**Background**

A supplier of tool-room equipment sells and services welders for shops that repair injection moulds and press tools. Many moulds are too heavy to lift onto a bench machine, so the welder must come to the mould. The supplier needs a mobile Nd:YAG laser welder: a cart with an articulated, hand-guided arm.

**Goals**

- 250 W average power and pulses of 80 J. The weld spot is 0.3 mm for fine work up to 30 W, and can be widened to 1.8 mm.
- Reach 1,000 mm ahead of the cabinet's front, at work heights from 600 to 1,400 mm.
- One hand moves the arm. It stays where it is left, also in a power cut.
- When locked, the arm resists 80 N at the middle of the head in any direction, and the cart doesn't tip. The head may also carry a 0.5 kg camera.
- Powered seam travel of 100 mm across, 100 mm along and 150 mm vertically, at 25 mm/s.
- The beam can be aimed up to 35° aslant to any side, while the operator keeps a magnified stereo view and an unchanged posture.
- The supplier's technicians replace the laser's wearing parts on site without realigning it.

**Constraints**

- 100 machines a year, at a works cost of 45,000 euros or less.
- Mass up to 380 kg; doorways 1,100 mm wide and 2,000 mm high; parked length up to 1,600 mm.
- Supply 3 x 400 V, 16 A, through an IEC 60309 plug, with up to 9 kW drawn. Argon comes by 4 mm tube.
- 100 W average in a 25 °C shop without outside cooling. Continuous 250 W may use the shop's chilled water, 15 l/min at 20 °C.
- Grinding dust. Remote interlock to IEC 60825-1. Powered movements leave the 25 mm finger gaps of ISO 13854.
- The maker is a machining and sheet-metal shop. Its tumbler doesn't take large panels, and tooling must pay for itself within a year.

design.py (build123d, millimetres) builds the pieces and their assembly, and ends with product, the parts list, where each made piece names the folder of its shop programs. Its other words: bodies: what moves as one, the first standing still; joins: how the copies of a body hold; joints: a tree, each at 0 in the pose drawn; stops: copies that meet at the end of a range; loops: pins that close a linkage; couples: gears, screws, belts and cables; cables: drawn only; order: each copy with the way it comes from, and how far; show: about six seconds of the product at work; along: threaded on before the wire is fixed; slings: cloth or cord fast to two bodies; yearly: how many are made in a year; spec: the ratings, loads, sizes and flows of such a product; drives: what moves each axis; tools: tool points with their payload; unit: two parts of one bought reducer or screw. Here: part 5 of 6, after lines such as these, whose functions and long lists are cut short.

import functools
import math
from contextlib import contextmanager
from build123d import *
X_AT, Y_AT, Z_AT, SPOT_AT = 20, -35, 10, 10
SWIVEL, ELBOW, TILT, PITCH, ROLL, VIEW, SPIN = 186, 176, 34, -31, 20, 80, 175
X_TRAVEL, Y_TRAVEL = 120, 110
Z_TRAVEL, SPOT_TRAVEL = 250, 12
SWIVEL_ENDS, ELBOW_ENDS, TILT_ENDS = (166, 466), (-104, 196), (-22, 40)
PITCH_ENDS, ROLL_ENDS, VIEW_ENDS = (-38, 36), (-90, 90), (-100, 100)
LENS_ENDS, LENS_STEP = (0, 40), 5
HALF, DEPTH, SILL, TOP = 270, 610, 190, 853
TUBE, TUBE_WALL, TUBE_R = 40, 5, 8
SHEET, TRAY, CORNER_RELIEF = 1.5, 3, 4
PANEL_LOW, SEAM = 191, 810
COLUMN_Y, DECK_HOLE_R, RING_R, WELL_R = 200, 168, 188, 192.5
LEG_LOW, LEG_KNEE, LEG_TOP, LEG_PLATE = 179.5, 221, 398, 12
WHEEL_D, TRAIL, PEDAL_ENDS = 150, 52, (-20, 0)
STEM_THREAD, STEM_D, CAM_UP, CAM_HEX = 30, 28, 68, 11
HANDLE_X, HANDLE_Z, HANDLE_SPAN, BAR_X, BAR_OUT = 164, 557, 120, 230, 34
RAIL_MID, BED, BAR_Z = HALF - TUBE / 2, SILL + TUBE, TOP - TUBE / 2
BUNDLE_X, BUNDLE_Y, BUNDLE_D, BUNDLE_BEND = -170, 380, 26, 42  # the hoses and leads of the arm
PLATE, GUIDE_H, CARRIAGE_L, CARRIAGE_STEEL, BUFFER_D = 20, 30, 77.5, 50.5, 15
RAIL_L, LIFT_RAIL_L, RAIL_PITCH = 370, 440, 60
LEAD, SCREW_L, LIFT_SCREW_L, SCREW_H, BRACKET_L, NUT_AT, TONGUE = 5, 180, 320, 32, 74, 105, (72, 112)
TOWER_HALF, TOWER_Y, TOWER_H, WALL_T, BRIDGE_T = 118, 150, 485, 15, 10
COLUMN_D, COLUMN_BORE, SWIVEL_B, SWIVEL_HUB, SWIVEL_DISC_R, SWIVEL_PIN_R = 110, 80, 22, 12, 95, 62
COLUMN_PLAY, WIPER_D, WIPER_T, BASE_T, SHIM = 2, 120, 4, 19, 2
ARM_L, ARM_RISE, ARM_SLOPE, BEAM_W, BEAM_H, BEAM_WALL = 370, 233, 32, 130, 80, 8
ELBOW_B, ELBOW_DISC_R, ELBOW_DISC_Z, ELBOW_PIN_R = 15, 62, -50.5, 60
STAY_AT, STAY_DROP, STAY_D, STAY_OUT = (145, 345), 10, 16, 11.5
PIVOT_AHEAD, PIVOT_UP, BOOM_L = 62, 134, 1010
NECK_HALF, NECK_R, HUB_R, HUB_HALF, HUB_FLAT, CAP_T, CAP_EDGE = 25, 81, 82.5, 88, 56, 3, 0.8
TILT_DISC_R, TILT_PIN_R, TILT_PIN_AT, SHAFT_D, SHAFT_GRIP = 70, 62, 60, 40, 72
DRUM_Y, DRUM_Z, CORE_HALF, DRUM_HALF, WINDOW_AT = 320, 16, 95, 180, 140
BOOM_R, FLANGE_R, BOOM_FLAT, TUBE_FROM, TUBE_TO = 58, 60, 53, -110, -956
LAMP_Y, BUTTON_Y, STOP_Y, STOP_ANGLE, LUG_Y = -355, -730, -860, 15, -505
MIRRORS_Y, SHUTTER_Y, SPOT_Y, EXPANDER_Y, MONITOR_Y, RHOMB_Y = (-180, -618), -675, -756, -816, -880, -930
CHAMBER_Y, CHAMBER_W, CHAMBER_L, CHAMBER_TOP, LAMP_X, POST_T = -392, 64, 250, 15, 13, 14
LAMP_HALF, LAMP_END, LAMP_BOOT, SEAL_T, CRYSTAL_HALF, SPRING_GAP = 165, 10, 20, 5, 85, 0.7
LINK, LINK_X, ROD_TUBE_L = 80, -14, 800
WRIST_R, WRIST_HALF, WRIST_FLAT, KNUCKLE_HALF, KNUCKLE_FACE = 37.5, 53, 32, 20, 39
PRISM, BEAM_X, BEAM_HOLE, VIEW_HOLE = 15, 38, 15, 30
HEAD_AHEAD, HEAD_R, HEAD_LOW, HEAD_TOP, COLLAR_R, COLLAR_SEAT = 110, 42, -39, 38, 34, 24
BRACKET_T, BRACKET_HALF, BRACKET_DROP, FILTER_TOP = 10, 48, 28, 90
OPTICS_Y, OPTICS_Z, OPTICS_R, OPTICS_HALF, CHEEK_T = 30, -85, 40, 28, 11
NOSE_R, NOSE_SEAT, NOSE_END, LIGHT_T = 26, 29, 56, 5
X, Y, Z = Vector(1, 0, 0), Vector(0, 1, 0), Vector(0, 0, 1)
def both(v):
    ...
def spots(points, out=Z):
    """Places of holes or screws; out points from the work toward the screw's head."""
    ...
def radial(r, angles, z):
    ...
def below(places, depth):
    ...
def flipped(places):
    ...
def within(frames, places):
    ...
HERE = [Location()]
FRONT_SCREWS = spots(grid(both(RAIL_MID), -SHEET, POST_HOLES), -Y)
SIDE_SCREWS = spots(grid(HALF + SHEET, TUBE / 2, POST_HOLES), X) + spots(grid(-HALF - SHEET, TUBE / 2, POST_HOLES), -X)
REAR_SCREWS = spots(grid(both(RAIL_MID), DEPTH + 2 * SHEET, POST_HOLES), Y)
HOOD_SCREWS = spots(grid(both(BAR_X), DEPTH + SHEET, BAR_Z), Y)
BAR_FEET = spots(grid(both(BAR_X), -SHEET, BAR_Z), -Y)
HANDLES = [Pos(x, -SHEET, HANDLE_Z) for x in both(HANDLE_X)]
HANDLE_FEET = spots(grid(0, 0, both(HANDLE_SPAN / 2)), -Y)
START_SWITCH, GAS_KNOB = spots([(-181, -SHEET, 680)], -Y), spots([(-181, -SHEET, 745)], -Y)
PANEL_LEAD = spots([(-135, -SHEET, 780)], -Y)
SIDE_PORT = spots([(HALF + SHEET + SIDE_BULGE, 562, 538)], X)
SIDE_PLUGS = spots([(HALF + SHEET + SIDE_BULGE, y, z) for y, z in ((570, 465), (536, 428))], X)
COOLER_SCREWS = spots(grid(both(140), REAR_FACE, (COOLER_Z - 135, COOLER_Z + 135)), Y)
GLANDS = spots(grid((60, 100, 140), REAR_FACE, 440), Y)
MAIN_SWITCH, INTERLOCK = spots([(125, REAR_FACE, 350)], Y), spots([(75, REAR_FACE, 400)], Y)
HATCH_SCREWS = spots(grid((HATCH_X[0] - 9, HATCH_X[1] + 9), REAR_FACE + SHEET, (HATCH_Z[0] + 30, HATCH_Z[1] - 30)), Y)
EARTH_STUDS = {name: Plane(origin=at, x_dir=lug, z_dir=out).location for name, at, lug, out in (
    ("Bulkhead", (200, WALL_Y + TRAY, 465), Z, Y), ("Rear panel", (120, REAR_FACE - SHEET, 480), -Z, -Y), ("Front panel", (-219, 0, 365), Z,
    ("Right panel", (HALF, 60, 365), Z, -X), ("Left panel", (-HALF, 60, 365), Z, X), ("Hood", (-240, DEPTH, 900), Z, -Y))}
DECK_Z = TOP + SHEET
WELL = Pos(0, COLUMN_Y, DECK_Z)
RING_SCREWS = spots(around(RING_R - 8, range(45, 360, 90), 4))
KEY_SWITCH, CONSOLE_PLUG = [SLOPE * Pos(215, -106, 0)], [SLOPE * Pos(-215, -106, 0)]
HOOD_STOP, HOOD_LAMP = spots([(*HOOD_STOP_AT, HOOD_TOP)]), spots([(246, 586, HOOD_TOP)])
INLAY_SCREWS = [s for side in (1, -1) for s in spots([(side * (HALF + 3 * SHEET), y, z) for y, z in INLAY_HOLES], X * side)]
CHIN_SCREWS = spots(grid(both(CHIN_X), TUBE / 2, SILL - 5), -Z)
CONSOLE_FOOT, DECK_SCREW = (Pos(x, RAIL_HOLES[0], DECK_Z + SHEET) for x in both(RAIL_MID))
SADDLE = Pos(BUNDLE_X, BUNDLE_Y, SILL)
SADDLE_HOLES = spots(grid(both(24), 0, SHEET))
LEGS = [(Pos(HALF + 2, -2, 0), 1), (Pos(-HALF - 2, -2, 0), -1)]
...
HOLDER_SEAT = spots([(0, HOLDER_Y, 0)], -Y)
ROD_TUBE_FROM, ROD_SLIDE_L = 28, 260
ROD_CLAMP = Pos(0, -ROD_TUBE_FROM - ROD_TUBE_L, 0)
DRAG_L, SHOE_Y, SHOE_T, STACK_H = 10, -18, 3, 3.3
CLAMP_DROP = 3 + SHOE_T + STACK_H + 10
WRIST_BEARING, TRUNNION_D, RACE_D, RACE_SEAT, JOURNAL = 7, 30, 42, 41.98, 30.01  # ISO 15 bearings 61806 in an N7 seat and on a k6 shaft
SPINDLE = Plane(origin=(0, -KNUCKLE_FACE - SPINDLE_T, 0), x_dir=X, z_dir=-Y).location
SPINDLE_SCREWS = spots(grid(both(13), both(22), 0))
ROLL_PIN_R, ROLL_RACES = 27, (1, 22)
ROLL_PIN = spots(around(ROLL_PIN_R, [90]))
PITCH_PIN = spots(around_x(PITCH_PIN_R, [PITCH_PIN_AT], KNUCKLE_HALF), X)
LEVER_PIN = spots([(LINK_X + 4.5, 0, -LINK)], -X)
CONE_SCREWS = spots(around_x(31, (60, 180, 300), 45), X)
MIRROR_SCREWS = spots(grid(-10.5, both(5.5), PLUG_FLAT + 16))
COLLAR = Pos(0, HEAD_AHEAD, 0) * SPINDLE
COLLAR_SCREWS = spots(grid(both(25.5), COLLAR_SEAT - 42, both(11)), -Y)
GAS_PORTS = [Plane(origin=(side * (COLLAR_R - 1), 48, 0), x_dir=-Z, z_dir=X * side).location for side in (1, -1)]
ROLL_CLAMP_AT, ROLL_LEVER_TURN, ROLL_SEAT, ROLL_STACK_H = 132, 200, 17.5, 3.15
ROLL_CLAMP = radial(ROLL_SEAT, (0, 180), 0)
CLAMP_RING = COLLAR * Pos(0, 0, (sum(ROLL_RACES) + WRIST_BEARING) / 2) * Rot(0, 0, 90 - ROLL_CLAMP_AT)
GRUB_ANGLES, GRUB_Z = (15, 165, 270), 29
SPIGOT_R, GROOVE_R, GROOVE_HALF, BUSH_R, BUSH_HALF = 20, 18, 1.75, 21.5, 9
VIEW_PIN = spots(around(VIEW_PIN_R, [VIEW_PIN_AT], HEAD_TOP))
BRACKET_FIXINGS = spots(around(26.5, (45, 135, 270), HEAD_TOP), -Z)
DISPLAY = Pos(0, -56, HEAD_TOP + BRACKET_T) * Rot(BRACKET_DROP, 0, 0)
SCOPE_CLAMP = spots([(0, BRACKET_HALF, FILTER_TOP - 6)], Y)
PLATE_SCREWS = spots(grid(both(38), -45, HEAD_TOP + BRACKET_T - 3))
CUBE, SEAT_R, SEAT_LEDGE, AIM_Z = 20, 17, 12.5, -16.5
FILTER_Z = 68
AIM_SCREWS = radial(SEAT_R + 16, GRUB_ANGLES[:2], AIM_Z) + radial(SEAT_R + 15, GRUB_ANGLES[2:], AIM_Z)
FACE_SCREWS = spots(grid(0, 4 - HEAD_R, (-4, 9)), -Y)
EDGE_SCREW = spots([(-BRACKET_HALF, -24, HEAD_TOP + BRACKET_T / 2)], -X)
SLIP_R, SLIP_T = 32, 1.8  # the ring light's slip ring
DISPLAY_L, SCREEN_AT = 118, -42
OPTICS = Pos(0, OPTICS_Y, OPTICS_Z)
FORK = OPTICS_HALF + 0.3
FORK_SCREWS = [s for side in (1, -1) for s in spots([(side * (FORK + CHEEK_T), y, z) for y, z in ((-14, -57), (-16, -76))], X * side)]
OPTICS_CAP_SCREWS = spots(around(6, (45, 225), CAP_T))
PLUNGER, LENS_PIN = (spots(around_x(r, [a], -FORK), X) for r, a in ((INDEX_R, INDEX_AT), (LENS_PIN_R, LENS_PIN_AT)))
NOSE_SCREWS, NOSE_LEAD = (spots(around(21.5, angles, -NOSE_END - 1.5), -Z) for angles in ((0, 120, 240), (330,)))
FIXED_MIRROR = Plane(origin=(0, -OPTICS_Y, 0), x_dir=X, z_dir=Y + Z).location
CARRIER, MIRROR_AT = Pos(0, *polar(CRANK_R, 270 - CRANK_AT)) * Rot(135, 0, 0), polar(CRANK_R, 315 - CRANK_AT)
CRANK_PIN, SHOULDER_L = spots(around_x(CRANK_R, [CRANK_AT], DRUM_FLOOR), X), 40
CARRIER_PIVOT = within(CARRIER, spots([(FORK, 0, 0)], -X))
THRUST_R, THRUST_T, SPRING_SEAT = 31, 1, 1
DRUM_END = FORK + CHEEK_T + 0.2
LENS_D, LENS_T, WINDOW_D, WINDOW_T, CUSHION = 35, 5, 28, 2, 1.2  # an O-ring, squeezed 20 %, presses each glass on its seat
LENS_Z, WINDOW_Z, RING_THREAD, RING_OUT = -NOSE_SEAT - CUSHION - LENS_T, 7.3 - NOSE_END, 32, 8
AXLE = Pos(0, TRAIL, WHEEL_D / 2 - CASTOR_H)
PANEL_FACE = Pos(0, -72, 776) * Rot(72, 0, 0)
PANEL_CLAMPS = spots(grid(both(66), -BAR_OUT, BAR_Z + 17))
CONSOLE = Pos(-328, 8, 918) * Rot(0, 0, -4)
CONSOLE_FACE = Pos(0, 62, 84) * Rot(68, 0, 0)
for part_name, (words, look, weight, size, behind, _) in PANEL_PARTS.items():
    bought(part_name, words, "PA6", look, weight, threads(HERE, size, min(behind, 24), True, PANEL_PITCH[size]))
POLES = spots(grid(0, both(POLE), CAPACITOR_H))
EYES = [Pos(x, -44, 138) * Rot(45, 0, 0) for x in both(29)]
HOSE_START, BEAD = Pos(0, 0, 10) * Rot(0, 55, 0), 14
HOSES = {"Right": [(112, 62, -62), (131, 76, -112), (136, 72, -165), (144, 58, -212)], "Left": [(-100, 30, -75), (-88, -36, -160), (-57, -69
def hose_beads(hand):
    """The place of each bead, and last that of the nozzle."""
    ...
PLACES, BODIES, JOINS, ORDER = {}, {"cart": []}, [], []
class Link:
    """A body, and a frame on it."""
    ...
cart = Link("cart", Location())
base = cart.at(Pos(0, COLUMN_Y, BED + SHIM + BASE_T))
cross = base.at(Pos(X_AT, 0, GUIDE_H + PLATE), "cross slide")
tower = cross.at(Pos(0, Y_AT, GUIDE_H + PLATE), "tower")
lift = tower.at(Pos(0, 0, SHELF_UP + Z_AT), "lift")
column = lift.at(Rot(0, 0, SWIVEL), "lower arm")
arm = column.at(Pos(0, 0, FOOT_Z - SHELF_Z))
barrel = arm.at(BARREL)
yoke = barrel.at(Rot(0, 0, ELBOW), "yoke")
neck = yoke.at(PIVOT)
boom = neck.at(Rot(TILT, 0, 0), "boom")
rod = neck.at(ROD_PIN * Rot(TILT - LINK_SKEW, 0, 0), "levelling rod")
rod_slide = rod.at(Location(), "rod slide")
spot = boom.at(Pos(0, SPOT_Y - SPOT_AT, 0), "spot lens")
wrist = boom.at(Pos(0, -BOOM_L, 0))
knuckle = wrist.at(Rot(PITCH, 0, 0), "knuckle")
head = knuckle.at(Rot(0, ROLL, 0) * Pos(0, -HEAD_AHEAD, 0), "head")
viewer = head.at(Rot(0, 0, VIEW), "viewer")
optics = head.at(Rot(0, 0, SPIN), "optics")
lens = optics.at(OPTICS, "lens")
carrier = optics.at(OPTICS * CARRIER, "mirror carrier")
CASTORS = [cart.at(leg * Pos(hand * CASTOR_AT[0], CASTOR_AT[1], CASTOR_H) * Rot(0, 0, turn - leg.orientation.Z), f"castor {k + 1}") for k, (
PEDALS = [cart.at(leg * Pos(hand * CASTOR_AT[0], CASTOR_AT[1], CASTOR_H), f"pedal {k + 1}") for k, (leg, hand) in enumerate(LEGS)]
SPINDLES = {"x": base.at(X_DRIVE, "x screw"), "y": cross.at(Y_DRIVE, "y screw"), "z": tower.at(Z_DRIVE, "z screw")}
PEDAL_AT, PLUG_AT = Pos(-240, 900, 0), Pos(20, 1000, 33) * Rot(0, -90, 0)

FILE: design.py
def fit_frame():
    for level, z in enumerate((SILL + TUBE / 2, BAR_Z)):  # MIG welded
        ends = cart.put("Cross rail", [Pos(0, TUBE / 2, z)])
        sides = cart.put("Side rail", [Pos(x, DEPTH / 2, z) for x in both(RAIL_MID)], weld=ends)
        ends = ends + cart.put("Cross rail", [Pos(0, DEPTH - TUBE / 2, z) * Rot(0, 0, 180)], weld=sides)
        if not level:
            corners = ((1, TUBE / 2, 0), (-1, TUBE / 2, -90), (1, DEPTH - TUBE / 2, 90), (-1, DEPTH - TUBE / 2, 180))
            cart.put("Post", [Pos(side * RAIL_MID, y, (SILL + TOP) / 2) * Rot(0, 0, turn) for side, y, turn in corners])
        JOINS.extend([f"Post-{k + 1}", ends[k // 2], "weld"] for k in range(4))
    cart.put("Handle brace", [Pos(0, 0, HANDLE_Z + z) for z in both(HANDLE_SPAN / 2)], -Y, weld=["Post-1", "Post-2"])
    for leg, hand in LEGS:
        cart.put("Castor plate", [leg * Pos(0, 0, SILL - LEG_PLATE / 2) * Rot(0, 90 - 90 * hand, 0)], -Z, weld=f"Side rail-{1 + (hand > 0)}")
    with cart.aside("belly pan", -Z):
        pan = cart.put("Belly pan", [Pos(0, 0, SILL)], weld=["Side rail-1", "Side rail-2", "Cross rail-1", "Cross rail-2"])
        cart.insert("Clinch stud", below(within(SADDLE, SADDLE_HOLES), 2 * SHEET), side=-1, press=pan)
    cart.put("Plinth", way=-Z, weld=pan)
    cart.put("Bundle saddle", [SADDLE])
    cart.insert("Nut M5", within(SADDLE, SADDLE_HOLES))


def fit_guides(axis, kind, fixed, moving, guides, carriages, length):
    fixed.insert("Pin 5x12", below(within(guides, rail_pins(length)), 8.5), press={"x": "Base plate-1", "y": "Cross slide-1", "z": "Tower plate-1"}[axis])
    fixed.insert("Limit sensor", LIMITS[axis])
    fixed.insert("Sensor nut", sensors(*AXES[axis]))
    for k, guide in enumerate(guides):
        fixed.insert(f"{kind} rail", [guide])
        fixed.screw("Cap", 5, 20, within(guide, rail_screws(length)))
        moving.put(f"{kind} carriage", carriages[2 * k:2 * k + 2], -Plane(guide).x_dir, length + 50)
    fixed.insert("Buffer", buffers(*AXES[axis]))


def fit_drive(axis, kind, fixed, nut):
    """A ball screw with its nut, support, coupling and motor; the nut is run up to the support before that is screwed tight, which lines them up."""
    spindle = SPINDLES[axis]
    support = spindle.at(Location(), fixed.body)
    screw = spindle.add(f"{kind} ball screw")
    spindle.step(screw + nut.add(f"{kind} ball nut"), Z, 400)
    nut.screw("Button", 5, 20, NUT_SCREWS)
    support.put("Motor bracket", way=-Z, travel=55)
    spindle.put("Bearing nut", [Pos(0, 0, -22)], -Z, 60)
    coupling = spindle.put("Coupling", way=-Z, travel=40, clamp=screw)
    motor = spindle.step(support.add(f"{kind} motor") + spindle.add(f"{kind} motor shaft"), -Z, 25)
    JOINS.append([coupling[0], motor[1], "clamp"])
    support.screw("Cap", 4, 14, MOTOR_SCREWS, 55)


def fit_slide(axis, name, fixed, moving, guides, carriages, drive):
    fit_guides(axis, "Stage", fixed, moving, guides, carriages, RAIL_L)
    moving.put(name)
    moving.screw("Cap", 5, 16, carriage_screws(carriages))
    nut = moving.at(STEP_DOWN * drive * Pos(0, 0, NUT_AT))
    nut.put("Nut block", way=Y, travel=60)
    nut.screw("Cap", 6, 20, TONGUE_SCREWS, finish="blackened steel")
    return nut


def fit_column():
    top = SWIVEL_B + SWIVEL_HUB
    column.put("Column", [Pos(0, 0, top)])
    disc = column.put("Swivel disc", way=-Z)
    column.screw("Flat", 8, 30, COLUMN_FEET)
    column.insert("Pin 12x24", below(SWIVEL_PIN, 10), side=-1, press=disc)
    column.bearing("Swivel bearing", lift, Location(), -1)
    PLACES["Swivel bearing inner ring"] = [lift.frame]
    column.screw("Cap", 5, 25, SWIVEL_OUTER)


def fit_stage():
    base.put("Shim", below(spots(BASE_FEET), SHIM))
    with base.aside("base plate", [Z * 3, X * 560]):
        base.put("Window lining", way=-Z, glue=base.put("Base plate"))
    base.screw("Flat", 5, 30, BASE_SCREWS)
    fit_drive("x", "Stage", base, fit_slide("x", "Cross slide", base, cross, X_GUIDES, ON_X, X_DRIVE))
    base.screw("Cap", 5, 20, within(X_DRIVE, BRACKET_SCREWS), 55)
    fit_bond(cross.at(CROSS_EARTH))
    nut = fit_slide("y", "Top slide", cross, tower, Y_GUIDES, ON_Y, Y_DRIVE)
    dowels = below(WALL_PINS, 9)
    with tower.aside("tower", Z, 600):
        tower.insert("Pin 6x24", [p for p in dowels if p.position.Z > 0], press=tower.put("Tower plate"))
        fit_bond(tower.at(TOWER_EARTH))
        fit_guides("z", "Lift", tower, lift, Z_GUIDES, ON_Z, LIFT_RAIL_L)
        lift.put("Lift plate", way=-Y)
        lift.screw("Cap", 5, 16, carriage_screws(ON_Z))
        lift.put("Swivel stop", way=-Y)
        lift.screw("Cap", 6, 35, STOP_SCREWS)
        lift.insert("Park sensor", flipped(below(PARK_SENSOR, 12.5)), side=-1)
        lift.insert("Sensor nut", PARK_SENSOR)
        with lift.aside("lift shelf", -Y, 300):
            fit_column()
            lift.put("Lift shelf", way=-Z)
            lift.screw("Cap", 5, 25, SWIVEL_INNER)
            fit_bond(lift.at(LIFT_EARTH))
            lift.put("Caliper block", [SWIVEL_CALIPER], -Y)
            lift.put("Caliper", [SWIVEL_CALIPER], -Y)
            lift.screw("Cap", 6, 60, within(SWIVEL_CALIPER, CALIPER_SCREWS), finish="blackened steel")
        lift.put("Right gusset", way=X)
        lift.put("Left gusset", way=-X)
        lift.screw("Cap", 8, 20, GUSSET_SCREWS)
        lift.screw("Cap", 8, 25, LIFT_SCREWS)
        fit_drive("z", "Lift", tower, lift.at(Z_NUT))
        tower.put("Tower wall", way=-X)
        tower.put("Tower wall", [Pos(2 * TOWER_HALF + WALL_T, 0, 0)], X)
        tower.screw("Cap", 8, 30, [s for s in WALL_SCREWS if s.position.Z > 0])
        tower.screw("Cap", 5, 20, within(Z_DRIVE, BRACKET_SCREWS), 45)
        tower.put("Bridge")
        tower.screw("Cap", 5, 16, BRIDGE_SCREWS)
        collar = tower.at(Pos(0, 0, TOWER_H + BRIDGE_T))
        collar.put("Column wiper")
        collar.put("Column collar")
        collar.screw("Cap", 4, 30, GUIDE_SCREWS)
    tower.insert("Pin 6x24", [p for p in dowels if p.position.Z < 0], press="Top slide-1")  # in opposite pairs, so that the carriages bear nothing
    tower.screw("Cap", 8, 30, [s for s in WALL_SCREWS if s.position.Z < 0])
    fit_drive("y", "Stage", cross, nut)
    cross.screw("Cap", 5, 20, within(Y_DRIVE, BRACKET_SCREWS))


def fit_units(units, sheet, nuts, strips):
    for strip in strips:
        cart.insert(strip, CABLE_WAYS[strip][2][:1], 10, glue=sheet)
    cart.insert("Clinch nut M5", flipped(below(nuts, 2 * TRAY)), press=sheet)
    cart.insert("Clinch stud", below(unit_studs(units), TRAY), side=-1, press=sheet)
    for name, (_, places) in units.items():
        cart.insert(name, places, 260)
        cart.insert("Nut M5", within(places, lugs(name)), 15)


def fit_earth_lug(seat):
    """Gives the place of the nut or screw head that clamps it."""
    seat.put("Toothed washer", travel=20)
    seat.put("Earth lug", [Pos(0, 0, 0.6)], travel=20)
    return [Pos(0, 0, 1.4)]


def fit_bond(seat):
    seat.screw("Cap", 5, 10, fit_earth_lug(seat))


def fit_earth_stud(stud, sheet, thickness):
    stud.put("Clinch stud", below(HERE, thickness), -Z, 20, press=sheet)
    stud.put("Nut M5", fit_earth_lug(stud), travel=20)


def fit_earthed(name, thickness=SHEET, **joins):
    sheet = cart.put(name, **joins)
    fit_earth_stud(cart.at(EARTH_STUDS[name]), sheet, thickness)
    return sheet


def fit_cabinet():
    with cart.aside("floor tray", [Z * 4, Y * -190, X * 600]):
        fit_units(FLOOR_UNITS, cart.put("Floor tray"), WALL_FEET, ["Wide edge strip"])
    for screws in (FLOOR_SCREWS[:2], FLOOR_SCREWS[2:]):
        cart.screw("Cap", 5, 10, screws)
    with cart.aside("bulkhead", [Y * -200, Z * 700]):
        fit_units(WALL_UNITS, fit_earthed("Bulkhead", TRAY), WALL_HEADS, ["Long edge strip", "Edge strip"])
        board = cart.at(BOARD)
        board.insert("Standoff", BOARD_HOLES)
        board.put("Control board", [Pos(0, 0, BOARD_UP)])
        board.screw("Button", 3, 6, below(BOARD_HOLES, -BOARD_UP - BOARD_T))
    cart.screw("Cap", 5, 10, WALL_FEET)


def fit_top():
    with cart.aside("capacitor bank"):
        cart.insert("Edge strip", CABLE_WAYS["Edge strip"][2][1:], 10, glue=cart.put("Capacitor tray"))
        cart.put("Stud insulator", CAN_SEATS)
        cart.put("Capacitor", CAPACITORS)
        cart.insert("Stud nut", flipped(below(CAN_SEATS, TRAY)))
        bank = cart.at(BANK)
        bank.put("Bus bar", [Pos(0, y, BUS_UP) for y in both(ROW_HALF + POLE)])
        bank.put("Series link", [Pos(0, 0, BUS_UP)])
        cart.screw("Button", 5, 10, below(within(CAPACITORS, POLES), -BUS_T))
        guard = bank.put("Bank guard", travel=140)
        bank.insert("Grommet", GUARD_PORTS, 15, snap=guard)
        bank.insert("Terminal cup", [CUP], snap=guard)
        bank.insert("Washer M4", GUARD_SCREWS)
        bank.screw("Button", 4, 5, below(GUARD_SCREWS, -0.8))
    cart.screw("Cap", 5, 10, SHELF_SCREWS + WALL_HEADS)
    with cart.aside("top", Z, 260):
        deck = cart.put("Deck")
        hood = fit_earthed("Hood", weld=deck)  # TIG welded
        cart.insert("Clinch nut M4", flipped(below(within(WELL, RING_SCREWS), 4 + SHEET)), press=deck)
        cart.insert("Clinch nut M4", flipped(below(INLAY_SCREWS, 2 * SHEET)), press=hood)
        cart.put("Well liner", [WELL], weld=deck)
        for name, places in (("Key switch", KEY_SWITCH), ("Console socket", CONSOLE_PLUG), ("Stop button", HOOD_STOP), ("Warning lamp", HOOD_LAMP)):
            cart.panel_part(name, places, then=[Y * (470 - places[0].position.Y), Z * -200])
        cart.put("Hood plate", [Pos(HALF + 2 * SHEET, 0, 0)], X)
        cart.put("Hood plate", [Pos(-HALF - 3 * SHEET, 0, 0)], -X)
        cart.screw("Button", 4, 8, INLAY_SCREWS)
    cart.put("Deck cover", [Pos(0, 0, DECK_Z + SHEET / 2) * turn for turn in COVERS], glue=deck)
    cart.screw("Button", 5, 10, HOOD_SCREWS + [DECK_SCREW])
    well = cart.at(WELL, "tower")
    with well.aside("gaiter"):
        well.put("Band clamp", [Pos(X_AT, Y_AT, 0)], -Z, clamp=well.put("Gaiter"))
    cart.put("Gaiter ring", [WELL])
    cart.screw("Button", 4, 8, within(WELL, RING_SCREWS))


def fit_panels():
    with cart.aside("front panel", -Y):
        panel = fit_earthed("Front panel")
        cart.put("Bow cap", [Pos(0, 0, SEAM)], weld=panel)  # TIG welded
        cart.panel_part("Start switch", START_SWITCH)
        cart.panel_part("Gas knob", GAS_KNOB)
        cart.panel_part("Small gland", PANEL_LEAD)
    cart.screw("Button", 5, 10, FRONT_SCREWS)
    cart.put("Handle", HANDLES, -Y)
    cart.screw("Cap", 6, 20, below(within(HANDLES, HANDLE_FEET), -9), finish="blackened steel")
    with cart.aside("right panel", X, 60):
        panel = fit_earthed("Right panel")
        cart.panel_part("Chiller coupling", SIDE_PORT)
        cart.insert("Small plug", SIDE_PLUGS, snap=panel)
    with cart.aside("left panel", -X, 60):
        fit_earthed("Left panel")
    cart.screw("Button", 5, 10, SIDE_SCREWS)
    with cart.aside("rear panel", Y):
        cart.insert("Clinch nut M4", flipped(below(HATCH_SCREWS, 2 * SHEET)), press=fit_earthed("Rear panel"))
        cart.put("Cooler", way=-Y)
        cart.screw("Button", 5, 10, COOLER_SCREWS)
        for name, place in zip(("Gas inlet", "Small gland", "Cable gland", "Interlock socket", "Main switch"), GLANDS + INTERLOCK + MAIN_SWITCH):
            cart.panel_part(name, [place])
        cart.insert("Switch block", MAIN_SWITCH, side=-1, press="Main switch-1")
    cart.screw("Button", 5, 10, REAR_SCREWS)
    cart.put("Service hatch", way=Y)
    cart.screw("Button", 4, 8, HATCH_SCREWS)
    cart.put("Chin", way=-Z, travel=60)
    cart.insert("Washer M5", CHIN_SCREWS)
    cart.screw("Cap", 5, 16, below(CHIN_SCREWS, -1))
    cart.put("Push bar", way=-Y)
    cart.screw("Cap", 5, 16, below(BAR_FEET, -9))
    panel, _, grip = cart.step(cart.add("Touch panel") + cart.add("Touch screen", [PANEL_FACE]) + cart.add("Panel grip", [PANEL_FACE]), -Y)
    JOINS.append([grip, panel, "glue"])
    JOINS.append(["Touch screen-1", "Touch panel-1", "glue"])
    cart.screw("Button", 4, 8, below(PANEL_CLAMPS, -2))
    cart.step(cart.add("Console arm") + cart.add("Console", [CONSOLE]) + cart.add("Console screen", [CONSOLE * CONSOLE_FACE]))
    cart.put("Foot switch", [PEDAL_AT])
    cart.put("Mains plug", [PLUG_AT])


def fit_castors():
    for castor, pedal, (leg, hand) in zip(CASTORS, PEDALS, LEGS):
        stem, wheels, cam = pedal.at(Location(), "cart"), castor.at(AXLE, castor.body + " wheels"), pedal.add("Castor cam")
        cart.step(stem.add("Castor stem") + cam + castor.add("Castor body") + wheels.add("Castor wheels") + wheels.add("Castor tyre", [Pos(x, 0, 0) for x in both(36)]), -Z, 100)
        stem.put("Stem nut", [Pos(0, 0, LEG_PLATE)])
        cart.at(leg, pedal.body).put("Right pedal" if hand > 0 else "Left pedal", way=[X * -30 * hand, Y * -80], press=cam)


def fit_leg_covers():
    for leg, hand in LEGS:
        cart.at(leg).put("Right leg cover" if hand > 0 else "Left leg cover", way=[X * 2.6 * hand, Y * -34, Vector(hand, -1, 0) * 150])
        for screw in within(leg, leg_screws(hand)):
            cart.screw("Button", 5, 10, [screw], 2)


def fit_lower_arm():
    beam = arm.at(BEAM)
    with arm.aside("lower arm"):
        weldment = beam.put("Arm beam")  # TIG welded
        arm.put("Arm foot", way=-Z, weld=weldment)
        barrel.put("Elbow barrel", way=-Y, weld=weldment)
        fit_stays(beam)
        fit_elbow(beam)
    arm.screw("Cap", 8, 35, FOOT_SCREWS)


def fit_stays(beam):
    for side, pins in ((1, STAY_PINS[:2]), (-1, STAY_PINS[2:])):
        stay = beam.at(Pos(side * (BEAM_W / 2 + STAY_OUT), -sum(STAY_AT) / 2, -STAY_DROP) * Rot(-90, 0, 0) * Rot(0, 0, 90 - 90 * side))
        eye, socket = (stay.at(Plane(origin=(0, 0, end * STAY_HALF), x_dir=-Y * end, z_dir=X).location) for end in (1, -1))
        beam.insert("Spacer", pins[:1])
        beam.insert("Ball stud", pins[1:])
        with stay.aside("right stay" if side > 0 else "left stay", X):
            stay.put("Stay")
            stay.step(socket.add("Ball socket"), -Z)
            stay.put("Stay slide", [Pos(0, 0, STAY_HALF - 19)])
            stay.step(eye.add("Rod end") + eye.add("Rod end ball"))
            stay.insert("Clamp lever", [Plane(origin=(13, 0, STAY_CLAMP), x_dir=Z + Y * side, z_dir=X).location])
        beam.screw("Button", 6, 25, below(pins[:1], -STAY_OUT - 4.5))


def fit_elbow(beam):
    barrel.bearing("Elbow bearing", yoke, Pos(0, 0, -ELBOW_B))
    PLACES["Elbow bearing inner ring"] = [yoke.frame * Pos(0, 0, -ELBOW_B)]
    barrel.screw("Cap", 5, 20, ELBOW_OUTER)
    ring = barrel.put("Elbow top ring")
    barrel.screw("Flat", 4, 20, TOP_RING_SCREWS)
    barrel.put("Elbow seal", [Pos(0, 0, 2)], press=ring)
    with yoke.aside("yoke"):
        yoke.insert("Pin 12x16", below(ELBOW_PIN, 10), press=yoke.put("Turntable"))
        neck.put("Neck")
        yoke.screw("Cap", 8, 25, NECK_SCREWS)
        fit_bond(neck.at(YOKE_EARTH))
    yoke.put("Elbow disc", way=-Z, travel=50)
    yoke.screw("Cap", 5, 40, ELBOW_INNER)
    yoke.put("Elbow liner", way=-Z, travel=105, press="Turntable-1")
    barrel.put("Caliper", [ELBOW_CALIPER], -Y)
    barrel.screw("Cap", 6, 45, within(ELBOW_CALIPER, CALIPER_SCREWS), finish="blackened steel")
    beam.put("Edge bead", [FLOOR_NOTCH], [Y * -50, Z * -40], glue="Arm beam-1")
    barrel.put("Elbow bottom ring", way=-Z, travel=30)
    barrel.screw("Flat", 4, 20, LOW_RING_SCREWS)
    fit_bond(beam.at(ARM_EARTH))
    beam.put("Cable cover", way=-Z, travel=30)
    beam.screw("Cap", 4, 30, SCOOP_SCREWS)


def fit_caps(link, name, half, screws):
    for place in on_sides(half):
        link.insert(name, [place])
        link.screw("Flat", 3, 8, within(place, screws))


def fit_pivot():
    for place in on_sides(6):
        JOINS.append([neck.bearing("Pivot bearing", boom, place)[0], "Neck-1", "press"])
    neck.put("Brake sector", way=-X)
    neck.screw("Flat", 5, 16, SECTOR_SCREWS)
    rear = rod.at(Rot(0, 0, 180) * Rot(0, 90, 0))
    rod.step(rear.add("Rear rod end") + rear.at(Location(), "yoke").add("Rear rod end ball"), -X, 60)
    neck.screw("Button", 8, 25, within(ROD_PIN, spots([(-6, 0, 0)], -X)))
    with boom.aside("right hub", X):
        boom.insert("Pin 12x24", below(TILT_PIN, 14), press=boom.put("Right hub"))
    boom.put("Left hub", way=-X)
    boom.put("Pivot shaft", way=-X, travel=200)
    boom.insert("Pivot nut", on_sides(SHAFT_GRIP)[:1])
    boom.put("Caliper", [TILT_CALIPER])
    boom.screw("Cap", 5, 30, within(TILT_CALIPER, CALIPER_TOP_SCREWS), finish="blackened steel")
    fit_caps(boom, "Hub cap", HUB_HALF, HUB_CAP_SCREWS)
    boom.screw("Cap", 5, 10, HUB_CONE_SCREW)


def fit_chamber():
    chamber = boom.at(CHAMBER)
    body = chamber.put("Pump chamber")
    reflector, tube = chamber.step(chamber.add("Reflector") + chamber.add("Flow tube"))
    JOINS.extend([[reflector, body[0], "glue"], [tube, reflector, "glue"]])
    with chamber.aside("laser rod", Y, 300):
        crystal = chamber.insert("Laser crystal", spots([(0, 0, 0)], Y))
        holders = chamber.insert("Crystal holder", within(GLAND_ENDS, spots([(0, CRYSTAL_HALF, 0)], Y)), glue=crystal)
    seats = below(within(GLAND_ENDS, ROD_HOLES), 0.95)  # the O-rings grip by their 17 % of squeeze
    for seat, holder in zip(seats, holders):
        chamber.insert("Crystal seal", [seat], press=holder)
    lamps = {x: chamber.insert("Flashlamp", spots([(x, 0, 0)], Y), 300) for x in both(LAMP_X)}
    for x, lamp in lamps.items():
        chamber.at(Pos(x, 0, 0)).insert("Lamp seal", seats, press=lamp)
    for end in GLAND_ENDS:
        chamber.at(end).put("Seal plate", way=Y)
        chamber.screw("Button", 3, 10, within(end, GLAND_SCREWS))
    chamber.put("Chamber gasket")
    chamber.put("Baffle seal")
    chamber.put("Chamber lid")
    chamber.screw("Cap", 3, 10, LID_SCREWS)
    chamber.insert("Port seal", WATER_PORTS)
    chamber.insert("Water elbow", WATER_ELBOWS)
    for x, lamp in lamps.items():
        chamber.at(Pos(x, 0, 0)).insert("Lamp connector", within(GLAND_ENDS, spots([(0, LAMP_HALF, 0)], Y)), press=lamp)


def fit_cell(post, name):
    cell = boom.at(post * CELL)
    with boom.aside(name.lower()):
        boom.put("Optic post", [post])
        cell.put("Cell spring", below(CELL_SCREWS, 7 + SPRING_GAP), Z, 20)
        cell.put(name, [Pos(0, 0, 2)], Z, 20, glue=cell.put("Mirror cell", travel=20))
        cell.insert("Adjusting screw", CELL_SCREWS)


def fit_cover_switch(place):
    boom.put("Cover switch", [place])
    boom.screw("Cap", 3, 16, within(place, SWITCH_SCREWS))


def fit_resonator():
    boom.insert("Pin 4x12", below(within(CHAMBER, CHAMBER_PINS), 4), side=-1, press=boom.put("Optical rail"))
    with boom.aside("pump chamber"):
        fit_chamber()
    boom.screw("Cap", 4, 12, below(within(CHAMBER, CHAMBER_FEET), -6))
    fit_cell(POSTS[0], "Rear mirror")
    fit_cell(POSTS[1], "Output mirror")
    boom.put("Mode aperture", [APERTURE])
    boom.screw("Flat", 4, 20, POST_SCREWS)
    fit_cover_switch(COVER_SWITCHES[0])
    fit_bond(boom.at(BOOM_EARTH))


def fit_lens_rail():
    boom.put("Lens rail")
    fit_cell(POSTS[2], "Collimating lens")
    boom.put("Beam shutter", [Pos(0, SHUTTER_Y, 0)])
    boom.step(boom.add("Spot stage", [Pos(0, SPOT_Y, 0)]) + spot.add("Spot carriage"))
    spot.insert("Spreading lens", HOLDER_SEAT, 20, glue=spot.put("Lens holder"))
    spot.screw("Cap", 3, 30, HOLDER_SCREWS)
    boom.put("Energy monitor", [Pos(0, MONITOR_Y, 0)])
    boom.put("Rhomb prism", [Pos(0, RHOMB_Y, 0)], glue=boom.put("Prism table", [Pos(0, RHOMB_Y, 0)]))
    boom.screw("Flat", 4, 20, LENS_RAIL_SCREWS)
    fit_cover_switch(COVER_SWITCHES[1])


def fit_rod():
    tube = rod.put("Rod tube", [Pos(0, -ROD_TUBE_FROM, 0) * Rot(-90, 0, 0)], -Y)
    clamp, front = rod.at(ROD_CLAMP), rod_slide.at(Pos(0, -BOOM_L, 0) * Rot(0, 90, 0))
    with clamp.aside("rod clamp", -Y):
        clamp.put("Rod clamp", glue=tube)
        clamp.insert("Drag bush", spots([(0, -DRAG_L, 0)], Y))
        clamp.put("Rod spring", [Pos(0, SHOE_Y, 10 - CLAMP_DROP)])
        clamp.put("Clamp shoe", [Pos(0, SHOE_Y, -3 - SHOE_T)])
        rod_slide.put("Rod slide", [Pos(0, 19 - BOOM_L, 0) * Rot(90, 0, 0)], -Y)
        rod_slide.put("Lock nut M6", [Pos(0, 33 - BOOM_L, 0) * Rot(90, 0, 0)], -Y)
        rod.step(front.add("Rod end") + front.at(Location(), "knuckle").add("Rod end ball"), -Y)
        clamp.insert("Clamp lever", [Pos(0, SHOE_Y, -CLAMP_DROP) * Rot(180, 0, -20)])

def fit_boom():
    boom.insert("Sleeve bush", spots([(ROOT_WAY_X, TUBE_FROM, 0)], -Y), glue=boom.put("Boom root", way=-Y))
    boom.screw("Cap", 8, 40, ROOT_SCREWS, 35)
    with boom.aside("laser", [Y * -(TENON_L + 4), Z * 200]):
        boom.put("Emission lamp", [Pos(0, LAMP_Y, BOOM_FLAT)], glue=boom.put("Boom tube"))
        with boom.aside("resonator", Y, 520):
            fit_resonator()
        with boom.aside("lens rail", -Y, 350):
            fit_lens_rail()
        boom.screw("Button", 5, 20, RAIL_FEET + LENS_RAIL_FEET)
        boom.put("Stay lug", way=-Z)
        boom.screw("Cap", 5, 16, LUG_SCREWS)
        boom.insert("Lug post", LUG_STUDS)
        boom.insert("Ball stud", below(LUG_STUDS, -LUG_POST))
        boom.insert("Brake button", BRAKE_BUTTON)
    boom.screw("Flat", 5, 20, TUBE_REAR_SCREWS, 1)
    fit_rod()
    boom.insert("Stud", below(STRUT_SEATS, -25), 60)
    boom.insert("Weight strut", STRUT_SEATS, 60)
    drum = boom.at(DRUM)
    drum.insert("Drum display", [WINDOW.location * Pos(0, 0, 18)], glue=drum.put("Drum core", way=Y))
    boom.screw("Cap", 16, 120, STRUT_BOLTS)
    drum.put("Trim weight", way=-Z, travel=30)
    drum.insert("Washer M6", TRIM_SCREWS)
    drum.screw("Button", 6, 20, below(TRIM_SCREWS, -1.6))
    drum.insert("Drum end", on_sides(CORE_HALF))
    drum.screw("Cap", 12, 80, on_sides(CORE_HALF + DRUM_BOLT_SEAT))
    fit_caps(drum, "Drum cap", DRUM_HALF, DRUM_CAP_SCREWS)


def fit_wrist():
    right, left = on_sides(0)
    with wrist.aside("wrist", -Y):
        body = knuckle.put("Knuckle")
        knuckle.insert("Trunnion", [left, right], press=body)
        with knuckle.aside("mirror plug", -X):
            knuckle.put("Mirror prism", [Rot(0, 0, 180)], X, glue=knuckle.put("Mirror plug", [left]))
        knuckle.insert("Aiming screw", MIRROR_SCREWS, 32)
        knuckle.insert("Pin 6x12", below(PITCH_PIN, 8), press=body)
        for k, (place, turn) in enumerate(zip(on_sides(KNUCKLE_HALF + 1), COVERS)):
            outer, inner = wrist.bearing("Wrist bearing", knuckle, place)
            wrist.at(turn).put("Wrist cheek", way=X, press=outer)
            JOINS.append([inner, f"Trunnion-{2 - k}", "press"])
        boom.put("Boom flange", way=Y)
        wrist.screw("Cap", 5, 25, CHEEK_SCREWS)
        wrist.screw("Cap", 3, 6, within(COVERS, CONE_SCREWS))
        caps = on_sides(WRIST_HALF + SPRING_GAP)[:1] + on_sides(WRIST_HALF)[1:]
        wrist.insert("Cell spring", below(within(caps[0], WRIST_CAP_SCREWS), CAP_T + SPRING_GAP))
        with wrist.aside("mirror cap", X):
            wrist.put("Mirror prism", [Pos(BEAM_X, 0, 0)], -X, glue=wrist.put("Wrist cap", caps[:1]))
        wrist.insert("Wrist cap", caps[1:])
        wrist.screw("Flat", 3, 10, within(caps, WRIST_CAP_SCREWS))
    for screws in (TUBE_FRONT_SCREWS[::2], TUBE_FRONT_SCREWS[1::2]):
        boom.screw("Cap", 6, 30, screws)
    knuckle.screw("Button", 6, 20, below(LEVER_PIN, -9))
    with boom.aside("right boom cover", X):
        cover = boom.put("Right boom cover")
        fit_earth_stud(boom.at(COVER_EARTH), cover, SHEET + COVER_SAG)
        boom.put("Cover magnet", COVER_SWITCHES[:1], -X, glue=cover)
        boom.panel_part("Stop button", BOOM_STOP, SHEET + 1.1)
    with boom.aside("left boom cover", -X, 120):
        boom.put("Cover magnet", COVER_SWITCHES[1:], X, glue=boom.put("Left boom cover", COVERS[1:]))
    for screw in within(COVERS, COVER_SCREWS) + within(COVERS[1], COVER_ROOT_SCREW):
        boom.screw("Button", 3, 6, [screw], 40)


def fit_head():
    spindle, collar = knuckle.at(SPINDLE), head.at(COLLAR)
    shaft = spindle.put("Roll spindle")
    spindle.screw("Flat", 4, 16, SPINDLE_SCREWS)
    spindle.insert("Pin 6x12", below(ROLL_PIN, 8), press=shaft)
    with collar.aside("head collar"):
        housing = head.put("Head collar")
        head.insert("Clamp ring", [CLAMP_RING])
        for z, side in zip(ROLL_RACES, (-1, 1)):
            outer, inner = collar.bearing("Wrist bearing", knuckle, Pos(0, 0, z), side)
            JOINS.extend([[outer, housing[0], "press"], [inner, shaft[0], "press"]])
    spindle.put("Circlip", [Pos(0, 0, ROLL_RACES[1] + WRIST_BEARING)])
    body = head.put("Head body", way=-Y)
    head.screw("Cap", 4, 50, COLLAR_SCREWS)
    head.screw("Button", 4, 8, FACE_SCREWS)
    lever, drag = (head.at(seat) for seat in within(CLAMP_RING, ROLL_CLAMP))
    lever.insert("Roll lever", [Pos(0, 0, 20) * Rot(0, 0, ROLL_LEVER_TURN)], 25)
    drag.insert("Roll spring", HERE, 25)
    drag.insert("Drag screw", [Pos(0, 0, ROLL_STACK_H + 12)], 25)
    head.insert("Pin 6x12", below(VIEW_PIN, 7), press=body)
    with head.aside("splitter"):
        head.put("Splitter", [Pos(0, 0, CUBE / 2)], X, glue=head.put("Splitter seat"))
    head.insert("Aiming screw", AIM_SCREWS, 28)
    head.put("Slip ring brushes", [Pos(0, 0, HEAD_LOW - 0.1 + SLIP_T)], -Z, glue=body)
    for side in (1, -1):
        head.put("Swivel bush", [Pos(0, 0, side * GRUB_Z)], Z * side, press=body)
    with optics.aside("optics", -Z):
        fit_optics()
    head.insert("Nylon tip screw", radial(GROOVE_R + 20, GRUB_ANGLES, -GRUB_Z), 24)
    with viewer.aside("viewer"):
        housing = viewer.put("Filter housing")
        viewer.put("Infrared filter", [Pos(0, 0, FILTER_Z)], glue=housing)
        viewer.put("Viewing shutter", [Pos(0, 0, FILTER_Z + 3)], glue=housing)
        bracket = viewer.put("Display bracket", way=-Z)
        viewer.screw("Flat", 3, 16, BRACKET_FIXINGS)
        viewer.screw("Cap", 3, 10, PLATE_SCREWS)
        viewer.insert("Forming screw", EDGE_SCREW, 16)
        viewer.insert("Nut M3", flipped(below(PLATE_SCREWS, BRACKET_T - 3)))
        viewer.insert("Head display", [DISPLAY * Pos(0, SCREEN_AT, 0)], glue=bracket)
        viewer.insert("Keypad", [DISPLAY], glue=bracket)
    head.insert("Nylon tip screw", radial(GROOVE_R + 20, GRUB_ANGLES, GRUB_Z), 24)
    viewer.step(viewer.add("Microscope") + viewer.add("Tube ring", EYES) + viewer.add("Eyepiece", EYES))
    viewer.insert("Long thumb screw", below(SCOPE_CLAMP, -5))
    for hand, port in zip(HOSES, GAS_PORTS):
        tip, tap = hose_beads(hand)[-1:], port * HOSE_START * Rot(0, 0, -90)
        parts = ("gas tee", [port]), ("gas hose", HERE), ("gas tap", [tap]), ("nozzle collar", tip), ("gas nozzle", tip)
        head.at(port).step([n for part, places in parts for n in head.add(f"{hand} {part}", places)], Z, 30)


def fit_optics():
    fork = optics.at(OPTICS)
    cheek = optics.put("Index cheek")
    fork.insert("Tilt bush", on_sides(FORK + 0.5)[1:], press=cheek)
    fork.insert("Pin 4x12", below(LENS_PIN, 8.5), press=cheek)
    lens.insert("Thrust washer", on_sides(-FORK)[:1])
    drum = lens.put("Tilt drum", way=X)
    fork.insert("Drum spring", on_sides(FORK + CHEEK_T - SPRING_SEAT)[1:])
    fork.insert("Ball plunger", below(PLUNGER, -0.2), side=-1)
    lens.insert("Pin 4x12", below(CRANK_PIN, 5.8), 60, press=drum)
    with optics.aside("optics body", X):
        body = optics.put("Optics body")
        fork.insert("Fixed mirror", [FIXED_MIRROR], 20, glue=body)
        optics.put("Slip ring tracks", [Pos(0, 0, HEAD_LOW - 0.1)], glue=body)
    with optics.aside("prism cheek", X):
        optics.put("Prism cheek")
        fork.insert("Carrier spring", CARRIER_PIVOT)
        carrier.put("Tilting mirror", [Pos(0, *MIRROR_AT)], glue=carrier.put("Mirror carrier", way=-X))
        fork.insert("Shoulder screw", CARRIER_PIVOT, 70)
    optics.screw("Flat", 4, 20, FORK_SCREWS)
    for link, place in ((fork, on_sides(FORK + CHEEK_T)[0]), (lens, on_sides(DRUM_END)[1])):
        link.insert("Optics cap", [place])
        link.screw("Flat", 3, 8, within(place, OPTICS_CAP_SCREWS))
    with lens.aside("lens nose", -Z):
        lens.put("Lens nose")
        lens.put("Focusing lens", [Pos(0, 0, LENS_Z)])
        lens.put("Lens cushion", [Pos(0, 0, -NOSE_SEAT - CUSHION / 2)])
    lens.put("Ring light", way=-Z)
    lens.screw("Cap", 3, 35, NOSE_SCREWS)
    with lens.aside("window", -Z):
        lens.put("Lens ring")
        lens.put("Spatter window", [Pos(0, 0, WINDOW_Z)])
        lens.put("Window cushion", [Pos(0, 0, WINDOW_Z + WINDOW_T + CUSHION / 2)])


for fit in (fit_frame, fit_cabinet, fit_stage, fit_top, fit_panels, fit_castors, fit_leg_covers, fit_lower_arm, fit_pivot, fit_boom, fit_wrist, fit_head):
    fit()


def copies(name, piece):
    return [place * piece for place in PLACES[name]]


def hinge(name, on, link, axis, ends=None, now=0, **more):
    limits = {"range": [a - now for a in ends]} if ends else {}
    return {"name": name, "type": "hinge", "on": on.body, "moves": link.body, "at": link.point(), "axis": link.way(axis), **limits, **more}


def slide(name, on, link, axis, ends, now, **more):
    return {**hinge(name, on, link, axis, ends, now, **more), "type": "slide"}


def rod_length(pitch):
    """From eye to eye, with the head pitched so far from the boom."""
    return ((wrist.frame * Rot(pitch, 0, 0) * Pos(LINK_X, 0, -LINK)).position - rod.frame.position).length


# The calipers hold 310, 190 and 220 N m; the arm folds over its own cart, so it is raised before it swings
RAISED = {"tilt": -TILT, "z": 140, "rod length": 0}
CLAMPED = dict.fromkeys(("swivel", "elbow", "tilt", "rod length", "roll", "optics swivel"), 0)
UNFOLDED = {"swivel": 150, "elbow": -130, "roll": -ROLL}
JOINTS = [
    slide("x", cart, cross, X, both(X_TRAVEL / 2), X_AT),
    slide("y", cross, tower, Y, both(Y_TRAVEL / 2), Y_AT, after={"z": 40}),  # the park sensor has the arm lifted off the hood first
    slide("z", tower, lift, Z, (0, Z_TRAVEL), Z_AT),
    hinge("swivel", lift, column, Z, SWIVEL_ENDS, SWIVEL, after=RAISED, holds_by=["Caliper-1", "Swivel disc-1"]),
    hinge("elbow", arm, yoke, Z, ELBOW_ENDS, ELBOW, after=RAISED, holds_by=["Caliper-2", "Elbow disc-1"]),
    hinge("tilt", yoke, boom, X, TILT_ENDS, TILT, after={"swivel": 360 - SWIVEL, "elbow": -ELBOW, "rod length": 0}, holds_by=["Caliper-3", "Brake sector-1"]),
    hinge("pitch", boom, knuckle, X),
    hinge("rod", yoke, rod, X),
    slide("rod length", rod, rod_slide.at(ROD_CLAMP), -Y, [round(rod_length(a), 2) for a in PITCH_ENDS[::-1]], BOOM_L, after={"tilt": 0}, holds_by=["Drag bush-1", "Rod slide-1"]),
    slide("spot", boom, spot.at(Pos(0, 0, -24)), -Y, (0, SPOT_TRAVEL), SPOT_AT),
    hinge("roll", knuckle, head.at(Pos(0, 48, 0)), Y, ROLL_ENDS, ROLL, holds_by=["Clamp ring-1", "Roll spindle-1"]),
    hinge("viewer", head, viewer.at(Pos(0, 0, GRUB_Z)), Z, VIEW_ENDS, VIEW, holds_by=["Nylon tip screw-4", "Filter housing-1"]),
    hinge("optics swivel", head, optics.at(Pos(0, 0, -GRUB_Z)), Z, holds_by=["Nylon tip screw-1", "Optics body-1"]),
    hinge("optics tilt", optics, lens, X, LENS_ENDS, after=CLAMPED, holds_by=["Ball plunger-1", "Tilt drum-1"]),
    hinge("mirror", optics, carrier, X),
    *[hinge(f"{axis} screw", on, SPINDLES[axis], Z) for axis, on in zip("xyz", (cart, cross, tower))],
    *[hinge(castor.body, cart, castor, Z, holds_by=[f"Castor stem-{k}", f"Castor body-{k}"]) for k, castor in enumerate(CASTORS, 1)],
    *[hinge(castor.body + " wheels", castor, castor.at(AXLE, castor.body + " wheels"), X, holds_by=[f"Castor body-{k}", f"Castor wheels-{k}"]) for k, castor in enumerate(CASTORS, 1)],
    *[hinge(pedal.body, cart, pedal.at(Pos(0, 0, CAM_UP)), X, PEDAL_ENDS, holds_by=[f"Castor stem-{k}", f"Castor cam-{k}"]) for k, pedal in enumerate(PEDALS, 1)],
]
END_STOPS = {
    "x": (["Stage carriage-3", "Buffer-1"], ["Stage carriage-4", "Buffer-2"]),
    "y": (["Stage carriage-7", "Buffer-3"], ["Stage carriage-8", "Buffer-4"]),
    "z": (["Lift carriage-3", "Buffer-5"], ["Lift carriage-4", "Buffer-6"]),
    "swivel": 2 * [["Pin 12x24-1", "Swivel stop-1"]],
    "elbow": 2 * [["Pin 12x16-1", "Elbow top ring-1"]],
    "tilt": 2 * [["Pin 12x24-2", "Neck-1"]],
    "rod length": 2 * [["Pin 6x12-1", "Wrist cheek-1"]],
    "spot": 2 * [["Spot carriage-1", "Spot stage-1"]],
    "roll": 2 * [["Head collar-1", "Pin 6x12-2"]],
    "viewer": 2 * [["Display bracket-1", "Pin 6x12-3"]],
    "optics tilt": 2 * [["Tilt drum-1", "Pin 4x12-3"]],
    **{pedal.body: 2 * [[f"Castor cam-{k}", f"Castor stem-{k}"]] for k, pedal in enumerate(PEDALS, 1)},
}


def stations(*items):
    """A link, the corners that move with it, the next link and so on, as (body, point, bend radius if it has one of its own)."""
    out = []
    for item in items:
        if isinstance(item, Link):
            link = item
        else:
            out += item if isinstance(item, list) else [(link.body, Vector(link.point(*item)), None)]
    return out


def cable(d, colour, *items):
    """Each corner is rounded to three diameters, or as the bundle bends."""
    way = stations(*items)
    runs = [b[1] - a[1] for a, b in zip(way, way[1:])]
    wanted = [0, *((radius or 3 * d) * math.tan(math.radians(a.get_angle(b)) / 2) for a, b, (*_, radius) in zip(runs, runs[1:], way[1:])), 0]
    shares = [1, *(min(1, run.length / (a + b + 1e-9)) for run, a, b in zip(runs, wanted, wanted[1:])), 1]
    through = []
    for k, run in enumerate(runs):
        for end, side in ((k, 1), (k + 1, -1)):
            point = [round(v, 2) for v in way[end][1] + run.normalized() * side * wanted[end] * min(shares[end:end + 2])]
            if not through or math.dist(point, through[-1][1]) > 0.2:
                through.append([way[end][0], point, [round(v, 4) for v in run.normalized()]])
    return {"d": d, "finish": colour + " rubber", "through": through}


def lane(way, across, up):
    """A way beside the bundle's middle."""
    offset, out = Vector(across, 0, up), []
    runs = [(b[1] - a[1]).normalized() for a, b in zip(way, way[1:])]
    for (body, corner, _), before, after in zip(way, runs[:1] + runs, runs + runs[-1:]):
        offset -= before * (offset.dot(before + after) / before.dot(before + after))
        inward = after - before * after.dot(before)
        out.append((body, corner + offset, BUNDLE_BEND - offset.dot(inward.normalized()) if inward.length > 1e-3 else None))
    return out


def behind(place, *depths, side=0):
    return [tuple((place * Pos(side, 0, -depth)).position) for depth in depths]


def plug(name):
    return tuple((BOARD * Pos(*BOARD_PLUGS[name], BOARD_UP + BOARD_T)).position)


def bus_bar(port):
    return behind(Pos(0, 0, 2) * BANK * GUARD_PORTS[port], GUARD_X + SHEET - BUS_HALF) + behind(BANK * GUARD_PORTS[port], 6, -27.5)


def lamp_end(side, end):
    return side * LAMP_X, CHAMBER_Y + end * (LAMP_HALF + 10), 0


def water_elbow(k):
    return boom.at(CHAMBER * WATER_ELBOWS[k]), (45, 0, ELBOW_UP), (12, 0, ELBOW_UP)


def earth_lug(place, link=cart):
    return link.at(place), (28, 0, 3.2), (16, 0, 3.2)


# The bundle lies in one braided sleeve from its saddle on the belly pan to its bush in the boom's root. It is laid untwisted with swivel and elbow at mid-range,
# and is free to twist over the whole 1.2 m between stage and neck; a bow in the arm's beam pays out what elbow and boom draw
LOOP_Z = SILL + BUNDLE_D / 2
BUNDLE = stations(cart, *[(x, y, LOOP_Z) for x, y in ((BUNDLE_X, BUNDLE_Y + 10), (BUNDLE_X, 320), (150, 320), (150, COLUMN_Y + Y_AT), (X_AT, COLUMN_Y + Y_AT))],
                  tower, (0, 0, -PLATE), lift, (0, 0, 0), arm, (0, 0, -200), (0, 0, 2), arm.at(BEAM), (34, -85, 0), (-38, -170, 12), (0, -250, 1), barrel, (0, 0, -77),
                  yoke, (0, 0, -10), neck, (1, 61, -110), (11, 60, -65), (9, -26, -50), boom, (26, -54, 1), (44, -80, 3), (ROOT_WAY_X, -98, 0), (ROOT_WAY_X, TUBE_FROM, 0))

# Rails, from the mains plug (3 x 400 V, 16 A) through main switch, filter, breaker and contactor:
#   400 V, 13 A: charger -> capacitors (two rows of five in series, 11.75 mF, set up to 900 V, rated 1000) -> pulse switch -> simmer unit -> both flashlamps in series
#       At 4 %, 9 kW of light take 280 A at 800 V; 90 J in 20 ms take 2250 J of the 2380 J that the bank holds above 636 V
#   230 V, 3 A: water pump and cooler fan; the control supply hangs on the contactor's live side
#       14 l/min lose 2.9 bar in the 12 x 9 hoses, filter, chamber, cooler and plate exchanger, and the lamps warm them by 7 K
#       With the water at 45 C in a 25 C shop the cooler alone takes 3.2 kW, which is 130 W of light on average, as in hand welding
#       For 250 W without pause a chiller is coupled on: with its 15 l/min at 20 C the plate exchanger takes all 6 kW, and the water stays under 35 C
#   24 V, 2 A, from the control supply: control board, which switches gas valve, emission lamp, viewing shutter and ring light, feeds console, touch panel, displays,
#       spot stage, mode aperture and energy monitor, and reads start switch, limit and park sensors, the drivers' ready lines, foot switch, brake button, water switches and both shutters
#   24 V, 3.5 A, through the safety relay back to the board: lift brake, brake pump and its valve, beam shutter, and the optocouplers of charger, simmer unit and pulse switch
#   24 V, 8 A, from the control supply through the safety relay: simmer unit, and a stepper driver (5.6 A) for each motor (2.8, 2.8 and 4.2 A)
# Both channels of the safety relay run through the key, both stop buttons, both cover switches and the interlock socket, and none passes the board.
# When it opens, contactor and drives drop out, all four brakes and the beam shutter close by their springs, and the charger's resistor empties the bank.
# Only the viewing shutter's dark sensor feeds the firing optocoupler, so no pulse comes while the microscope is clear; the controller reads that line through 47 kohm.
# Where the park sensor finds the arm over the hood, X and Y move only with Z 50 up, and Z goes lower only at the parking place. A stalled motor sets the lift brake.
# At every swivel angle Y goes more than 30 behind mid-travel only with Z 60 up, which keeps the 25 of ISO 13854 between the arm's foot and the well.
CABLES = [
    cable(BUNDLE_D, "black", lane(BUNDLE, 0, 0)),  # the sleeve
    cable(11, "black", cart, *behind(PLUG_AT, 0, 120), (140, 900, 6), (140, 830, 6), (140, 830, 440), (140, 705, 440), (140, 705, 373)),  # plug to main switch
    cable(9, "grey", cart, (148, 700, 360), (180, 700, 360), (180, 700, 440), (180, 550, 440), (180, 550, 522)),  # main switch to filter
    cable(9, "grey", cart, (155, 500, 510), (155, 500, 480), (100, 500, 480), (100, 500, 517.5)),  # filter to contactor
    cable(9, "grey", cart, (75, 500, 592.5), (75, 500, 620), (40, 500, 620)),  # contactor to charger
    cable(3, "green", cart, (200, 494, 510), *earth_lug(EARTH_STUDS["Bulkhead"])),  # earth to bulkhead and frame, to each panel, to the hood and to the boom
    cable(3, "green", cart, (200, 480, 550), (230, 480, 550), (230, 480, 455), (230, 500, 455), (120, 500, 455), (120, 748.3, 454), *earth_lug(EARTH_STUDS["Rear panel"])[::2]),
    cable(3, "green", cart, (205, 495, 550), (230, 495, 550), (230, 475, 550), (200, 475, 550)),
    cable(3, "green", cart, (185, 465, 545), (185, 465, 470), (185, 445, 470), (-220, 445, 470), (-220, 15, 470), (-219, 15, 430), *earth_lug(EARTH_STUDS["Front panel"])),
    cable(3, "green", cart, (200, 460, 550), (265, 460, 550), (265, 60, 550), (265, 60, 430), *earth_lug(EARTH_STUDS["Right panel"])),
    cable(3, "green", cart, (185, 460, 545), (185, 460, 475), (185, 440, 475), (-225, 440, 475), (-225, 60, 475), (-265, 60, 475), (-265, 60, 430),
          *earth_lug(EARTH_STUDS["Left panel"])),
    cable(3, "green", cart, (180, 470, 610), (15, 470, 610), (15, 470, 665), (-220, 470, 665), (-220, 470, 940), (-240, 470, 940), (-240, 606.8, 940),
          *earth_lug(EARTH_STUDS["Hood"])),
    cable(3, "green", cart, (190, 460, 545), (190, 460, 320), (-125, 460, 320), (-125, 460, 194), lane(BUNDLE, 7.7, -7.4), boom, (22, -125, -2), (21, -150, -22),
          (28, -180, -26), *earth_lug(BOOM_EARTH, boom)),
    cable(3, "green", *earth_lug(BOOM_EARTH, boom)[::2], (32, 0, 3.2), boom, (39, -215, -31), (39, -505, -31), (50, -517, -16), *earth_lug(COVER_EARTH, boom)),  # on to the lamps' cover, which hangs by it
    cable(3, "green", cart, (195, 465, 545), (195, 465, 365), (-135, 465, 365), (-135, 465, 210), lane(BUNDLE, 9, 7)[:12], arm.at(BEAM), (-8, -290, -22), (-12, -305, -50),
          (-37, -296, -52), *earth_lug(ARM_EARTH, arm.at(BEAM))[::2]),  # no bearing or guide carries the earth: lower arm, yoke, cross slide, tower and lift have a wire each
    cable(3, "green", cart, (185, 470, 545), (185, 470, 370), (-200, 470, 370), (-200, 470, 210), lane(BUNDLE, -9, 7)[:15], neck, (15, 56, -100), (20, 48, -70), *earth_lug(YOKE_EARTH, neck)),
    cable(3, "green", cart, (183, 475, 545), (183, 475, 375), (-245, 475, 375), (-245, 420, 375), (-245, 420, 570), cross, (-130, 223, 270), *earth_lug(CROSS_EARTH, cross)),
    cable(3, "green", cart, (200, 462, 640), (236, 462, 640), (236, 400, 640), (236, 400, 400), tower, (160, 173.2, 30), *earth_lug(TOWER_EARTH, tower)),
    cable(3, "green", cart, (200, 470, 560), (258, 470, 560), (258, 270, 560), (258, 270, 390), lift, (185, -119, 3.2), *earth_lug(LIFT_EARTH, lift)),
    cable(6, "grey", cart, (75, 515, 592.5), (75, 515, 615), (75, 475, 615), (7.5, 475, 615)),  # to the control supply
    cable(6, "grey", cart, (100, 570, 529.5), (100, 570, 425), (100, 620, 425), (100, 620, 403)),  # to the water pump
    cable(5, "grey", cart, (75, 570, 529.5), (75, 570, 510), (75, 701.5, 510)),  # to the cooler's fan
    cable(6, "red", cart, (-185, 550, 795), (-185, 550, 815), (-225, 550, 815), (-225, 550, 865), (-225, 605, 865), (-185, 605, 865), (-185, 605, 905), (-230, 605, 905),
          (-230, 460, 905), *bus_bar(0)[::-1]),  # charger to bus bars
    cable(6, "black", cart, (-180, 545, 795), (-180, 545, 845), (-220, 545, 845), (-220, 545, 985), (-180, 545, 985), (-180, 505, 985), (-230, 505, 985),
          (-230, 505, 915), (-230, 575, 915), *bus_bar(1)[::-1]),
    cable(6, "red", cart, *bus_bar(2), (230, 460, 905), (230, 605, 905), (185, 605, 905), (185, 605, 865), (225, 605, 865), (225, 560, 865), (225, 560, 815),
          (185, 560, 815), (185, 560, 783)),  # bus bars to pulse switch
    cable(6, "black", cart, *bus_bar(3), (230, 575, 925), (230, 510, 925), (230, 510, 985), (180, 510, 985), (180, 550, 985), (220, 550, 985), (220, 550, 845),
          (180, 550, 845), (180, 550, 795)),
    cable(6, "red", cart, (65, 510, 645), (65, 510, 625), (65, 470, 625), (65, 470, 690)),  # pulse switch to simmer unit
    cable(6, "black", cart, (75, 510, 645), (75, 510, 625), (75, 470, 625), (75, 470, 690)),
    cable(6, "red", cart, (45, 460, 705), (15, 460, 705), (15, 460, 540), (-250, 460, 540), (-250, 460, 385), (-195, 460, 385), (-195, 460, 194),
          lane(BUNDLE, -3.1, -8.6), boom, (36, -118, 8), (28, -142, -7), (29, -190, -3), (LAMP_X, -207, 0), lamp_end(1, 1)),  # to the lamps
